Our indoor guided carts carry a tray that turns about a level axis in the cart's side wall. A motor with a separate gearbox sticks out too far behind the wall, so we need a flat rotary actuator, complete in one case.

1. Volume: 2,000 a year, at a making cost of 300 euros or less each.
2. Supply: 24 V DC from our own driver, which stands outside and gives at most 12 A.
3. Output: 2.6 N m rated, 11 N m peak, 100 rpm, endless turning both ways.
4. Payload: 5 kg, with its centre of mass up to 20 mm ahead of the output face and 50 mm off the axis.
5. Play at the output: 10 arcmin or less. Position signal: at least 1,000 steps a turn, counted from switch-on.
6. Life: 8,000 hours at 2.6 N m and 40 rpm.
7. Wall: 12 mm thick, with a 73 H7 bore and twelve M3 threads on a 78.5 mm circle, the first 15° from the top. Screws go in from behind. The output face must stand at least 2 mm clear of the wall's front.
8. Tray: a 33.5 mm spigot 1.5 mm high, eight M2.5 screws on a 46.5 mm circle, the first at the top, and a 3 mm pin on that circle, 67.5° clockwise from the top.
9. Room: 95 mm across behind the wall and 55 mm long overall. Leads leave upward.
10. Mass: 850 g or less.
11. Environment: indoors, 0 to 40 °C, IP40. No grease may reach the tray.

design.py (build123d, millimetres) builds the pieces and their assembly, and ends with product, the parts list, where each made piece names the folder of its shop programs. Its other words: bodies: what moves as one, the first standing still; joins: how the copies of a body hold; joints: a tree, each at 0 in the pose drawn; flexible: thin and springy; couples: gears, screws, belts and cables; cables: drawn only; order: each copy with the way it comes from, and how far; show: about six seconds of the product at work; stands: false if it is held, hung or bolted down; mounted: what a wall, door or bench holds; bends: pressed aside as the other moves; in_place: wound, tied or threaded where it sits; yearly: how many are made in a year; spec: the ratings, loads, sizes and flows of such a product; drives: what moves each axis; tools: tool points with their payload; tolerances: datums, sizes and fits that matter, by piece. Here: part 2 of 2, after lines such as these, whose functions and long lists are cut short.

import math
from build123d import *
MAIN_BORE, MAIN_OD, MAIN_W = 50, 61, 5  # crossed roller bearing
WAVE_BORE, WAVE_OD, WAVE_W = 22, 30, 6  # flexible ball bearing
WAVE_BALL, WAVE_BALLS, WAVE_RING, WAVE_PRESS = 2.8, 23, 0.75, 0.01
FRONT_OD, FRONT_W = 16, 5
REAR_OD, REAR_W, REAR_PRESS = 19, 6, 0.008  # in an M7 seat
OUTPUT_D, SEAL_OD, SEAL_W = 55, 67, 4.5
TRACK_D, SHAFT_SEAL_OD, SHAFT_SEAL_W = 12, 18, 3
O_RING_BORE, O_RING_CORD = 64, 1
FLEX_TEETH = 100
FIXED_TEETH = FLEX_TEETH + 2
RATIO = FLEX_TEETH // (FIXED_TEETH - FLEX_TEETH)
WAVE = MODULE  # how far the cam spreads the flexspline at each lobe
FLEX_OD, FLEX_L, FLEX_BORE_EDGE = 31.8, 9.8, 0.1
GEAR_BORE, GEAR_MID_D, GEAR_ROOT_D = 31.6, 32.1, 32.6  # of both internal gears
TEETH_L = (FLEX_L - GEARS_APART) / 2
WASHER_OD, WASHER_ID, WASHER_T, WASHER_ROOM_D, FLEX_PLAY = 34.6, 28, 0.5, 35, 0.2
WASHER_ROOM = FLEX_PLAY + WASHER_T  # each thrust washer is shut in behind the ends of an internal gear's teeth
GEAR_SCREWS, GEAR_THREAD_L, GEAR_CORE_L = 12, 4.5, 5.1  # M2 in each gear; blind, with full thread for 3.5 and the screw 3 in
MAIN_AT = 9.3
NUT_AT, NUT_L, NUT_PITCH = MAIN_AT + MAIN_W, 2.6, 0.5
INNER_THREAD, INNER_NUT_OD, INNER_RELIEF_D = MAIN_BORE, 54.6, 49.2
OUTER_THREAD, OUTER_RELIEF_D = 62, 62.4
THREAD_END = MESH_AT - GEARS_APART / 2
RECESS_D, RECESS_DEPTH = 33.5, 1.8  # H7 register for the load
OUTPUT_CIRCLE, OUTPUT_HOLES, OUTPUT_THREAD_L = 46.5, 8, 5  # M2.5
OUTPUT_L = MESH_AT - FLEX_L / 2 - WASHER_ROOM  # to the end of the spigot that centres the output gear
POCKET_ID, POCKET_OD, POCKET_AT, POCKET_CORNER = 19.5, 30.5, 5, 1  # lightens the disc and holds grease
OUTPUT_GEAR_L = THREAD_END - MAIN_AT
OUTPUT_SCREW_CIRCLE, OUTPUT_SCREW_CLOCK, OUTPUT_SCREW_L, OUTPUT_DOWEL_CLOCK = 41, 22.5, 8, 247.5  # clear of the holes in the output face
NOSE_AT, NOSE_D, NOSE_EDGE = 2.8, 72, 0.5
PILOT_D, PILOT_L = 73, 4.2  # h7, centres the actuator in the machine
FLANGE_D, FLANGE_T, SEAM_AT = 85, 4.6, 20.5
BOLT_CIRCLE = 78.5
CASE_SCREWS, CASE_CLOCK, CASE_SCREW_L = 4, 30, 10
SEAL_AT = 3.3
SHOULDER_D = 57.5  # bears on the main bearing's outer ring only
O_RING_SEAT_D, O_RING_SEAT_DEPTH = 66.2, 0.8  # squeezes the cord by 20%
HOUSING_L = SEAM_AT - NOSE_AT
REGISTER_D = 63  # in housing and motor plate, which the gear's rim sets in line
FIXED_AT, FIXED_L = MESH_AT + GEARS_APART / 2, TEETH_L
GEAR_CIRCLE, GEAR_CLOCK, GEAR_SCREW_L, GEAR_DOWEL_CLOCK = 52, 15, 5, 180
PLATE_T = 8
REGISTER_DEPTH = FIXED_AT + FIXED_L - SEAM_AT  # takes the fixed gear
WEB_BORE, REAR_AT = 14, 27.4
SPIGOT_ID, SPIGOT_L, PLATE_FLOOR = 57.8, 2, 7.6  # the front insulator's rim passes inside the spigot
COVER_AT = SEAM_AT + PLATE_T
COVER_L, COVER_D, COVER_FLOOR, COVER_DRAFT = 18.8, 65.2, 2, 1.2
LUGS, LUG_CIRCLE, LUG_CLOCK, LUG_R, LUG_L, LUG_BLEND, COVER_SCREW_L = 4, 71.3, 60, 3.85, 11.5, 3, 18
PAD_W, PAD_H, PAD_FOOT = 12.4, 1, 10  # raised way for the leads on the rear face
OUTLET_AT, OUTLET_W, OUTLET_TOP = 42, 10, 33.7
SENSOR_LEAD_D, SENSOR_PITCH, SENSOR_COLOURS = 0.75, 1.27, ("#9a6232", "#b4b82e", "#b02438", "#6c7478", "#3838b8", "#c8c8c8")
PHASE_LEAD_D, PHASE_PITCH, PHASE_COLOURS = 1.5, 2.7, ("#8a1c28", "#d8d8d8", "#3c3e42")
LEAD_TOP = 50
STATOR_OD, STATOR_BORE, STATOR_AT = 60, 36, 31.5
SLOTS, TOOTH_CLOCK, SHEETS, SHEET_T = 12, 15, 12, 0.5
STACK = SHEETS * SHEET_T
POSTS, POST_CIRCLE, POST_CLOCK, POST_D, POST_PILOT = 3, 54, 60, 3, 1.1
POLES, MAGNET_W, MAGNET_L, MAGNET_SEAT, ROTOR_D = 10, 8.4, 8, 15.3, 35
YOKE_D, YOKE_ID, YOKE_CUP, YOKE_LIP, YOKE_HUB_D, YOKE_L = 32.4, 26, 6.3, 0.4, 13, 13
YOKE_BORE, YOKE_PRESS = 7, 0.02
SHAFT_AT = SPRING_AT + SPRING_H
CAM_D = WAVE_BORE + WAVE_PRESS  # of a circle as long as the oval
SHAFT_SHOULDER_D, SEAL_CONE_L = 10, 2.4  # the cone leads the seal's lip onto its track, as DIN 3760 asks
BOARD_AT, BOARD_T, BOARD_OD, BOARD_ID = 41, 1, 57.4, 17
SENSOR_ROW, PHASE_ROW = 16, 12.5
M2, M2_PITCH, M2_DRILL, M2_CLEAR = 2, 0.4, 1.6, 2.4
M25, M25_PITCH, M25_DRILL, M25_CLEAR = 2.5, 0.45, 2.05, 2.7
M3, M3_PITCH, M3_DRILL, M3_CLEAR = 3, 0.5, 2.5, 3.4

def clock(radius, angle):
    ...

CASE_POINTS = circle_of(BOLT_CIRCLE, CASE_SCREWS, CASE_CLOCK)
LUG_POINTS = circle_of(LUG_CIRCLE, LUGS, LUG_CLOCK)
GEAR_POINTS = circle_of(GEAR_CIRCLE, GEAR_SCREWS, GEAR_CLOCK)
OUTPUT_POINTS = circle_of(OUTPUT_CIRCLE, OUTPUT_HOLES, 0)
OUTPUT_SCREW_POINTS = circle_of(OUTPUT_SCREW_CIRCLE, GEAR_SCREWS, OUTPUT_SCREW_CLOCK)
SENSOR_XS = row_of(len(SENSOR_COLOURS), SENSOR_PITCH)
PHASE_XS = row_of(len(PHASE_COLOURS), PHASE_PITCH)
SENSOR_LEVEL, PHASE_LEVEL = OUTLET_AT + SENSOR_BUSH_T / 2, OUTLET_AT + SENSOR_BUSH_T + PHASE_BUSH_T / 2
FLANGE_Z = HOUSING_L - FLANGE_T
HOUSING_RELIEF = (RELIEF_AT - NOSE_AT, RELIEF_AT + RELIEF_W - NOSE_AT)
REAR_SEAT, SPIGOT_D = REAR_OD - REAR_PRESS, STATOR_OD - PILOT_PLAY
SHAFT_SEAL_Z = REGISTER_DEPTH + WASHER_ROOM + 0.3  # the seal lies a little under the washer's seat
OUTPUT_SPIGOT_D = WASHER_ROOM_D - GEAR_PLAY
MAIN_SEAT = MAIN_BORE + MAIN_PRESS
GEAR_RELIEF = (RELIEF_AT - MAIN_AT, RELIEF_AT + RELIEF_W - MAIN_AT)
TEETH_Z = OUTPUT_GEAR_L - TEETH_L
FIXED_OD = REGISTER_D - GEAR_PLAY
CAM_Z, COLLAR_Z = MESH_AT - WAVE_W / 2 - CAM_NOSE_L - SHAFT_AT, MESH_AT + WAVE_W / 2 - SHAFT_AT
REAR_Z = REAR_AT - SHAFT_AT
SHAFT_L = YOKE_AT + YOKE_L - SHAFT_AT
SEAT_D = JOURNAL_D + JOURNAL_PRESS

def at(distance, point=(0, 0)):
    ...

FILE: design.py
def spot(distance, point=(0, 0)):
    return [round(v, 3) for v in at(distance, point).position]


def copies(piece, count):
    return [f"{piece}-{k + 1}" for k in range(count)]


def tapped(points, diameter, pitch, start, end):
    return [{"male": False, "d": diameter, "pitch": pitch, "from": [x, y, start], "to": [x, y, end]} for x, y in points]


def nut_thread(male, diameter, start, end):
    return [{"male": male, "d": diameter, "pitch": NUT_PITCH, "from": [0, 0, start], "to": [0, 0, end]}]


def lead(x, row, level, diameter, colour):
    """From its solder hole in the board, round a bend of three diameters, and up through the anchor and its bush."""
    radius, rise = 3.1 * diameter, level - BOARD_AT - BOARD_T
    slope = math.acos(1 - rise / radius)
    return {"d": diameter, "finish": f"{colour} plastic", "through": [
        ["case", spot(BOARD_AT + BOARD_T, (x, row)), [math.sin(slope), 0, math.cos(slope)]],
        ["case", spot(level, (x, row + radius * math.sin(slope))), [0, 0, 1]],
        ["case", spot(level, (x, OUTLET_TOP)), [0, 0, 1]],
        ["case", spot(level, (x, LEAD_TOP)), [0, 0, 1]]]}


def fit(diameter, z, size, position=None, angle=0):
    return {"at": [*clock(diameter / 2, angle), z], "size": size, **({"position": position} if position else {})}


def depth(diameter, z, place):
    return {"at": [*clock(diameter / 2, 0), z], "place": place}


def put(*names, way=1, travel=30):
    """From the rear, or with way = -1 from the front."""
    return {"put": list(names), "from": [way, 0, 0], "travel": travel}


STEEL_BEARING = {"material": "bearing steel", "finish": "ground steel"}
MAIN_BEARING = "crossed roller bearing 50 x 61 x 5, 2.6 kN"
WAVE_BEARING = f"flexible ball bearing 22 x 30 x 6, {WAVE_BALLS} balls of {WAVE_BALL}"  # made to order by a bearing maker
SHEET_COPIES, MAGNET_COPIES, COIL_COPIES, PIN_COPIES = copies("Lamination", SHEETS), copies("Magnet", POLES), copies("Coil", SLOTS // 2), copies("Terminal pin", SLOTS)
OUTPUT_SCREW_COPIES = copies("Output screw", GEAR_SCREWS)

product = {
    "name": "Flat rotary actuator: 24 V brushless motor with strain wave gear, 50 to 1",
    "yearly": 2000,
    "pieces": {
        "Front housing": {"folder": "front_housing", "material": "aluminium 6061-T6", "finish": "aluminium",
                          "threads": tapped(CASE_POINTS, M25, M25_PITCH, FLANGE_Z, HOUSING_L) + nut_thread(False, OUTER_THREAD, THREAD_END - NOSE_AT, HOUSING_RELIEF[1])},
        "Motor plate": {"folder": "motor_plate", "material": "aluminium 6061-T6", "finish": "aluminium",
                        "threads": tapped(LUG_POINTS, M3, M3_PITCH, PLATE_T, 0) + tapped(GEAR_POINTS, M2, M2_PITCH, REGISTER_DEPTH, REGISTER_DEPTH + GEAR_THREAD_L)},
        "Motor cover": {"folder": "motor_cover", "material": "aluminium A380", "finish": "#3a3a3e paint"},
        "Output flange": {"folder": "output_flange", "material": "alloy steel 42CrMo4", "finish": "blackened steel",
                          "threads": tapped(OUTPUT_POINTS, M25, M25_PITCH, 0, OUTPUT_THREAD_L) + tapped(OUTPUT_SCREW_POINTS, M2, M2_PITCH, MAIN_AT, MAIN_AT - GEAR_THREAD_L)},
        "Output gear": {"folder": "output_gear", "material": "alloy steel 42CrMo4", "finish": "steel", "threads": nut_thread(True, INNER_THREAD, OUTPUT_GEAR_L, GEAR_RELIEF[1])},
        "Inner ring nut": {"folder": "inner_ring_nut", "material": "steel C45", "finish": "blackened steel", "threads": nut_thread(False, INNER_THREAD, 0, NUT_L)},
        "Outer ring nut": {"folder": "outer_ring_nut", "material": "steel C45", "finish": "blackened steel", "threads": nut_thread(True, OUTER_THREAD, 0, NUT_L)},
        "Fixed gear": {"folder": "fixed_gear", "material": "alloy steel 42CrMo4", "finish": "steel"},
        "Flexspline": {"folder": "flexspline", "material": "alloy steel 42CrMo4", "finish": "bright steel", "flexible": True},
        "Thrust washer": {"folder": "thrust_washer", "material": "spring steel", "finish": "bright steel"},
        "Cam shaft": {"folder": "cam_shaft", "material": "alloy steel 42CrMo4", "finish": "ground steel"},  # 30 HRC as sold, enough for a greased lip at 3 m/s
        "Rotor spacer": {"folder": "rotor_spacer", "material": "free-cutting steel 11SMnPb30", "finish": "steel"},
        "Rotor yoke": {"folder": "rotor_yoke", "material": "free-cutting steel 11SMnPb30", "finish": "steel"},
        "Lamination": {"folder": "lamination", "material": "electrical steel M400-50A", "finish": "grey steel"},
        "Front insulator": {"folder": "front_insulator", "material": "PBT-GF30", "finish": "#e6dfc8 plastic"},
        "Rear insulator": {"folder": "rear_insulator", "material": "PBT-GF30", "finish": "#e6dfc8 plastic"},
        "Hall board": {"folder": "hall_board", "material": "FR4", "finish": "green"},
        "Sensor lead bush": {"folder": "sensor_lead_bush", "material": "TPE", "finish": "black rubber"},
        "Phase lead bush": {"folder": "phase_lead_bush", "material": "TPE", "finish": "black rubber"},
        "Coil": {"bought": "enamelled copper wire 0.56 mm, class F, 2 x 27 turns", "material": "copper", "finish": "copper", "grams": 4},
        "Terminal pin": {"bought": "terminal pin 1 x 5, knurled foot, pointed, tinned", "material": "phosphor bronze", "finish": "tin", "grams": 0.03},
        "Lead anchor": {"bought": "epoxy potting resin, class F", "material": "epoxy", "finish": "black plastic", "grams": 0.2},
        "Magnet": {"bought": "neodymium magnet N42SH, loaf 8.4 x 8 x 2.2", "material": "neodymium", "finish": "nickel", "grams": 1},
        "Main bearing outer ring": {"bought": MAIN_BEARING, **STEEL_BEARING, "grams": 15},
        "Main bearing inner ring": {"bought": MAIN_BEARING, **STEEL_BEARING, "grams": 17.3},
        "Wave bearing outer ring": {"bought": WAVE_BEARING, **STEEL_BEARING, "grams": 3.1, "flexible": True},
        "Wave bearing inner ring": {"bought": WAVE_BEARING, **STEEL_BEARING, "grams": 4.6},
        "Front bearing outer ring": {"bought": "BEARING 688"},
        "Front bearing inner ring": {"bought": "BEARING 688"},
        "Rear bearing outer ring": {"bought": "BEARING 698"},  # with C3 play, as both its rings are pressed
        "Rear bearing inner ring": {"bought": "BEARING 698"},
        "Output seal": {"bought": "rotary shaft seal 55 x 67 x 4.5 with dust lip, FKM", "material": "rubber FKM", "finish": "#6e5558 rubber", "grams": 9},  # made to order by a seal maker
        "Shaft seal": {"bought": "rotary shaft seal 12 x 18 x 3, FKM", "material": "rubber FKM", "finish": "#6e5558 rubber", "grams": 1},
        "O-ring": {"bought": "ORING 64x1", "material": "rubber NBR"},
        "Wave washer": {"bought": "wave spring washer for a 16 mm bearing, 15.8 x 11.8 x 0.25, 2.3 high when free, 45 N at 1.6", "material": "spring steel", "finish": "bright steel", "grams": 0.1, "flexible": True},
        "Circlip": {"bought": "bore circlip DIN 472 19 x 1, groove 20 x 1.1", "material": "spring steel", "finish": "blackened spring steel", "grams": 0.8},
        "Dowel": {"bought": "hardened dowel pin 2 m6 x 6, steel, ISO 8734", "material": "hardened steel, 60 HRC", "finish": "ground steel", "grams": 0.15},
        "Gear screw": {"bought": "ISO4762 M2x5", "finish": "bright steel"},
        "Output screw": {"bought": "ISO4762 M2x8", "finish": "bright steel"},
        "Case screw": {"bought": "ISO4762 M2.5x10", "finish": "bright steel"},
        "Cover screw": {"bought": "ISO4762 M3x18", "finish": "bright steel"},
        "Lock washer": {"bought": "spring lock washer M3, DIN 7980, square section, 3.1 x 5.6 x 1", "material": "zinc steel", "finish": "zinc steel", "grams": 0.1},
        "Case washer": {"bought": "spring lock washer M2.5, DIN 127 B, 2.6 x 5.1 x 0.6", "material": "zinc steel", "finish": "zinc steel", "grams": 0.07},
        "Board screw": {"bought": "TAPPING 1.4x4"},
    },
    "bodies": {
        "case": ["Front housing-1"],
        "output": ["Output flange-1", "Output gear-1", *OUTPUT_SCREW_COPIES, "Dowel-3", "Main bearing inner ring-1", "Inner ring nut-1", "Wave washer-1", "Front bearing outer ring-1",
                   "Thrust washer-1", "Flexspline-1", "Wave bearing outer ring-1"],
        "rotor": ["Cam shaft-1", "Wave bearing inner ring-1", "Front bearing inner ring-1", "Rear bearing inner ring-1", "Rotor spacer-1", "Rotor yoke-1", *MAGNET_COPIES],
    },
    "joins": [
        ["Main bearing inner ring-1", "Output gear-1", "press"],
        ["Output seal-1", "Front housing-1", "press"],  # both seals are sold oversize, and drawn as fitted
        ["Dowel-1", "Front housing-1", "press"], ["Dowel-2", "Fixed gear-1", "press"], ["Dowel-3", "Output gear-1", "press"],
        ["Shaft seal-1", "Motor plate-1", "press"], ["Rear bearing outer ring-1", "Motor plate-1", "press"], ["Circlip-1", "Motor plate-1", "snap"],
        ["Wave bearing inner ring-1", "Cam shaft-1", "press"], ["Front bearing inner ring-1", "Cam shaft-1", "press"], ["Rear bearing inner ring-1", "Cam shaft-1", "press"],
        ["Rotor yoke-1", "Cam shaft-1", "press"], *[[magnet, "Rotor yoke-1", "glue"] for magnet in MAGNET_COPIES],
        # The stator's epoxy is cured hot, so that the cover shrinks onto it; cover, stator, board and leads are changed as one part
        *[[a, b, "glue"] for a, b in zip(SHEET_COPIES, SHEET_COPIES[1:])], *[[sheet, "Motor cover-1", "glue"] for sheet in SHEET_COPIES],
        *[["Rear insulator-1", pin, "overmould"] for pin in PIN_COPIES], *[[COIL_COPIES[k // 2], pin, "solder"] for k, pin in enumerate(PIN_COPIES)],
        *[[pin, "Hall board-1", "solder"] for pin in PIN_COPIES], ["Lead anchor-1", "Hall board-1", "glue"],
        ["Sensor lead bush-1", "Motor cover-1", "snap"], ["Phase lead bush-1", "Motor cover-1", "snap"],
    ],
    "joints": [
        {"name": "output", "type": "hinge", "on": "case", "moves": "output", "at": spot(MAIN_AT + MAIN_W / 2), "axis": [1, 0, 0]},
        {"name": "motor", "type": "hinge", "on": "case", "moves": "rotor", "at": spot(REAR_AT + REAR_W / 2), "axis": [1, 0, 0]},
    ],
    "couples": [{"follows": "motor", "drive": "output", "ratio": -RATIO, "between": ["Wave bearing inner ring-1", "Flexspline-1"]}],
    "bends": [["Wave bearing outer ring-1", "Wave bearing inner ring-1"], ["Flexspline-1", "Fixed gear-1"]],
    "drives": [{"joint": "output", "by": ["Lamination-6", "Rotor yoke-1"], "rated": 2.6, "peak": 11, "speed": 600, "brake": False}],
    "tools": [{"on": "Output flange-1", "at": spot(0), "payload_kg": 5}],  # an estimate: 5 kg on an arm of 50 mm is the rated torque
    # The driver and its stop circuit stand outside; a stop cuts its output stage, and the shaft coasts.
    # Motor rail: 24 V from the driver's three-phase bridge, 2.4 A rated and 10 A at peak, by the three thick leads (0.5 mm2; red W, white V, black U)
    #   to J2 of the Hall board, whose copper joins the coils' terminal pins in star.
    # Sensor rail: 5 V, 20 mA from the driver, by the thin red (plus) and white (ground) leads to J1.
    # Hall latches U1 (U), U2 (V) and U3 (W) reach the driver's Hall inputs by the blue, grey and yellow leads, and the thermistor its analogue input by the brown one.
    #   With the rotor turning clockwise, seen from the front, phases and latches both switch in the order U, V, W, and the latches are high while U-V, V-W and W-U are positive.
    # The leads go on to two keyed plugs for the driver (JST VH, three ways, 10 A; JST PH, six ways); they are drawn only just past the flange
    "cables": [
        *[lead(x, SENSOR_ROW, SENSOR_LEVEL, SENSOR_LEAD_D, colour) for x, colour in zip(SENSOR_XS, SENSOR_COLOURS)],
        *[lead(x, PHASE_ROW, PHASE_LEVEL, PHASE_LEAD_D, colour) for x, colour in zip(PHASE_XS, PHASE_COLOURS)],
    ],
    "order": [
        {"put": ["Front housing-1"]},
        {"group": "output", "steps": [{"put": ["Output gear-1"]}, put("Dowel-3", "Thrust washer-1", way=-1), put("Output flange-1", way=-1), put(*OUTPUT_SCREW_COPIES),  # 0.45 N m, with thread lock
                                      put("Main bearing inner ring-1", "Main bearing outer ring-1"), put("Inner ring nut-1")]},  # 20 N m, with thread lock
        put("@output"),
        put("Outer ring nut-1"),  # 20 N m, with thread lock
        put("Output seal-1", way=-1),  # greased, over a tapered fitting sleeve that stands in the output's recess
        put("Wave washer-1", "Dowel-1", "O-ring-1"),
        {"group": "sleeve", "steps": [{"put": ["Flexspline-1"]}, put("Wave bearing inner ring-1", "Wave bearing outer ring-1")]},  # both still round; a stop sets the bearing in the middle
        {"group": "wave generator", "steps": [{"put": ["Cam shaft-1"]}, put("@sleeve", way=-1), put("Front bearing inner ring-1", "Front bearing outer ring-1", way=-1)]},  # the cam's cone springs them oval
        {"group": "rotor", "steps": [{"put": ["Rotor yoke-1"]}, put(*MAGNET_COPIES, way=-1)]},
        {"group": "fixed gear", "steps": [{"put": ["Fixed gear-1"]}, put("Dowel-2")]},
        {"group": "input", "steps": [{"put": ["Motor plate-1"]}, put("Shaft seal-1", "Thrust washer-2", way=-1), put("Rear bearing inner ring-1", "Rear bearing outer ring-1"), put("Circlip-1"),
                                     put("@wave generator", way=-1, travel=40), put("Rotor spacer-1"), put("@rotor"),  # all pressing is done before any teeth meet
                                     put("@fixed gear", way=-1),  # in open view, by its weight, while the shaft is turned
                                     put(*copies("Gear screw", GEAR_SCREWS), way=-1)]},  # 0.35 N m, with thread lock
        put("@input"),  # greased, on sliding fits only: the front bearing enters first, then the teeth as the output is turned, then dowel and register
        put(*copies("Case washer", CASE_SCREWS)),
        put(*copies("Case screw", CASE_SCREWS)),  # 0.6 N m, crosswise
        {"group": "insulator", "steps": [{"put": ["Rear insulator-1"]}, put(*PIN_COPIES)]},  # comes from the mould as one
        {"group": "board", "steps": [{"put": ["Hall board-1"]}, {"put": ["Lead anchor-1"], "in_place": "poured"}]},  # over the soldered leads, which a comb holds in their two rows
        {"group": "stator", "steps": [{"put": SHEET_COPIES[:1]}, *[put(sheet) for sheet in SHEET_COPIES[1:]], put("Front insulator-1", way=-1), put("@insulator"),
                                      {"put": COIL_COPIES, "in_place": "wound"}, put("@board"), put(*copies("Board screw", POSTS))]},  # the winder wraps the pins, and their points lead the board on
        {"group": "motor", "steps": [{"put": ["Motor cover-1"]}, put("@stator", way=-1),  # the leads go through the window first; the bushes are then clipped onto them from the side
                                     {"put": ["Phase lead bush-1"], "from": [0, 0, 1], "travel": 10}, {"put": ["Sensor lead bush-1"], "from": [0, 0, 1], "travel": 10}]},
        put("@motor"),
        put(*copies("Lock washer", LUGS)),
        put(*copies("Cover screw", LUGS)),
    ],
    # Wave generator, flexspline and both internal gears are gauged over pins and matched into sets, within 0.005 on diameter; each internal gear's seats are ground true to its teeth
    "tolerances": {
        "Front housing": {"general": "ISO 2768-mK", "datums": [[0, FLANGE_D / 2 - 1, HOUSING_L], [0, REGISTER_D / 2, FIXED_AT + 1 - NOSE_AT]],
                          "features": [fit(REGISTER_D, FIXED_AT + 1 - NOSE_AT, "H6"), fit(MAIN_OD, MAIN_AT + MAIN_W / 2 - NOSE_AT, "H6", 0.02), fit(PILOT_D, FLANGE_Z - PILOT_L / 2, "h7", 0.04),
                                       fit(SEAL_OD, SEAL_W / 2, "H8"), depth(SHOULDER_D + 1, MAIN_AT - NOSE_AT, 0.03), depth(O_RING_BORE + O_RING_CORD, HOUSING_L - O_RING_SEAT_DEPTH, 0.03)]},
        "Motor plate": {"general": "ISO 2768-mK", "datums": [[0, FLANGE_D / 2 - 1, 0], [0, REGISTER_D / 2, REGISTER_DEPTH / 2]],
                        "features": [fit(REGISTER_D, REGISTER_DEPTH / 2, "H6"), fit(REAR_SEAT, REAR_AT + REAR_W / 2 - SEAM_AT, "JS7", 0.02), fit(SHAFT_SEAL_OD, SHAFT_SEAL_Z + 1, "H8"),
                                     fit(SPIGOT_D, PLATE_T + SPIGOT_L / 2, "h7", 0.03), depth(GEAR_CIRCLE, REGISTER_DEPTH, 0.03), depth(WASHER_ID, REGISTER_DEPTH + WASHER_ROOM, 0.03)]},
        "Motor cover": {"general": "ISO 2768-mK", "datums": [[0, COVER_D / 2 - 1, 0], [0, STATOR_OD / 2, STACK]], "features": [fit(STATOR_OD, STACK, "H7")]},
        "Fixed gear": {"general": "ISO 2768-mK", "datums": [[0, GEAR_CIRCLE / 2, FIXED_L], [*clock(GEAR_BORE / 2, 180 / FIXED_TEETH), FIXED_L / 2]],
                       "features": [fit(GEAR_BORE, FIXED_L / 2, "JS7", angle=180 / FIXED_TEETH), fit(FIXED_OD, FIXED_L / 2, "h5", 0.01), depth(GEAR_CIRCLE, 0, 0.03)]},
        "Output flange": {"general": "ISO 2768-mK", "datums": [[0, MAIN_BORE / 2, MAIN_AT], [0, OUTPUT_SPIGOT_D / 2, MAIN_AT + 1]],
                          "features": [fit(OUTPUT_SPIGOT_D, MAIN_AT + 1, "h5"), fit(FRONT_OD, SHAFT_AT + FRONT_W / 2, "H6", 0.01), fit(RECESS_D, RECESS_DEPTH / 2, "H7", 0.03),
                                       fit(OUTPUT_D, SEAL_AT + SEAL_W / 2, "h8", 0.03), depth(POCKET_OD + 2, OUTPUT_L, 0.03)]},
        "Output gear": {"general": "ISO 2768-mK", "datums": [[0, OUTPUT_SCREW_CIRCLE / 2, 0], [*clock(GEAR_BORE / 2, 180 / FLEX_TEETH), TEETH_Z + TEETH_L / 2]],
                        "features": [fit(GEAR_BORE, TEETH_Z + TEETH_L / 2, "JS7", angle=180 / FLEX_TEETH), fit(MAIN_SEAT, MAIN_W / 2, "js5", 0.01), fit(WASHER_ROOM_D, TEETH_Z / 2, "H6", 0.01),
                                     depth(OUTPUT_SCREW_CIRCLE, OUTPUT_GEAR_L, 0.03), depth(GEAR_ROOT_D + 0.4, TEETH_Z, 0.05)]},
        "Flexspline": {"general": "ISO 2768-fH", "datums": [[0, WAVE_OD / 2 + 0.3, 0], [0, WAVE_OD / 2, FLEX_L / 2]],
                       "features": [fit(WAVE_OD, FLEX_L / 2, "H5"), fit(FLEX_OD, FLEX_L / 2, "js6", 0.01), depth(WAVE_OD + 0.6, FLEX_L, 0.03)]},
        "Cam shaft": {"general": "ISO 2768-mK", "datums": [[0, (SEAT_D + SHAFT_SHOULDER_D) / 4, FRONT_W], [0, SEAT_D / 2, FRONT_W / 2]],
                      "features": [fit(SEAT_D, FRONT_W / 2, "js5"), fit(SEAT_D, REAR_Z + REAR_W / 2, "js5", 0.008), fit(YOKE_BORE + YOKE_PRESS, SHAFT_L - 3, "js5"), fit(TRACK_D, REAR_Z - SEAL_CONE_L - 1, "h8"),
                                   *[fit(CAM_D + 2 * lift, COLLAR_Z - WAVE_W / 2, "js7", 0.02, angle) for lift, angle in ((WAVE, 0), (-WAVE, 90), (WAVE, 180), (-WAVE, 270))]]},
        "Rotor yoke": {"general": "ISO 2768-mK", "datums": [[0, YOKE_ID / 4, YOKE_CUP], [0, YOKE_BORE / 2, YOKE_L - 3]], "features": [fit(YOKE_BORE, YOKE_L - 3, "H6")]},
    },
    "show": [{"move": {"output": 360}, "seconds": 3}, {"move": {"output": 270}, "seconds": 1}, {"move": {"output": 0}, "seconds": 2}],
    "stands": False,
    "mounted": ["Front housing-1"],
    "spec": {"grams": 755, "size": [COVER_AT + COVER_L + PAD_H, FLANGE_D, FLANGE_D], "volts": 24, "watts": 50, "ip": 40, "rpm": 5000,
             "loads": [{"joint": "output", "newton_metres": 11}],
             "mates": [["Front housing-1", f"PCD {BOLT_CIRCLE}"], ["Output flange-1", f"PCD {OUTPUT_CIRCLE}"]]},
}
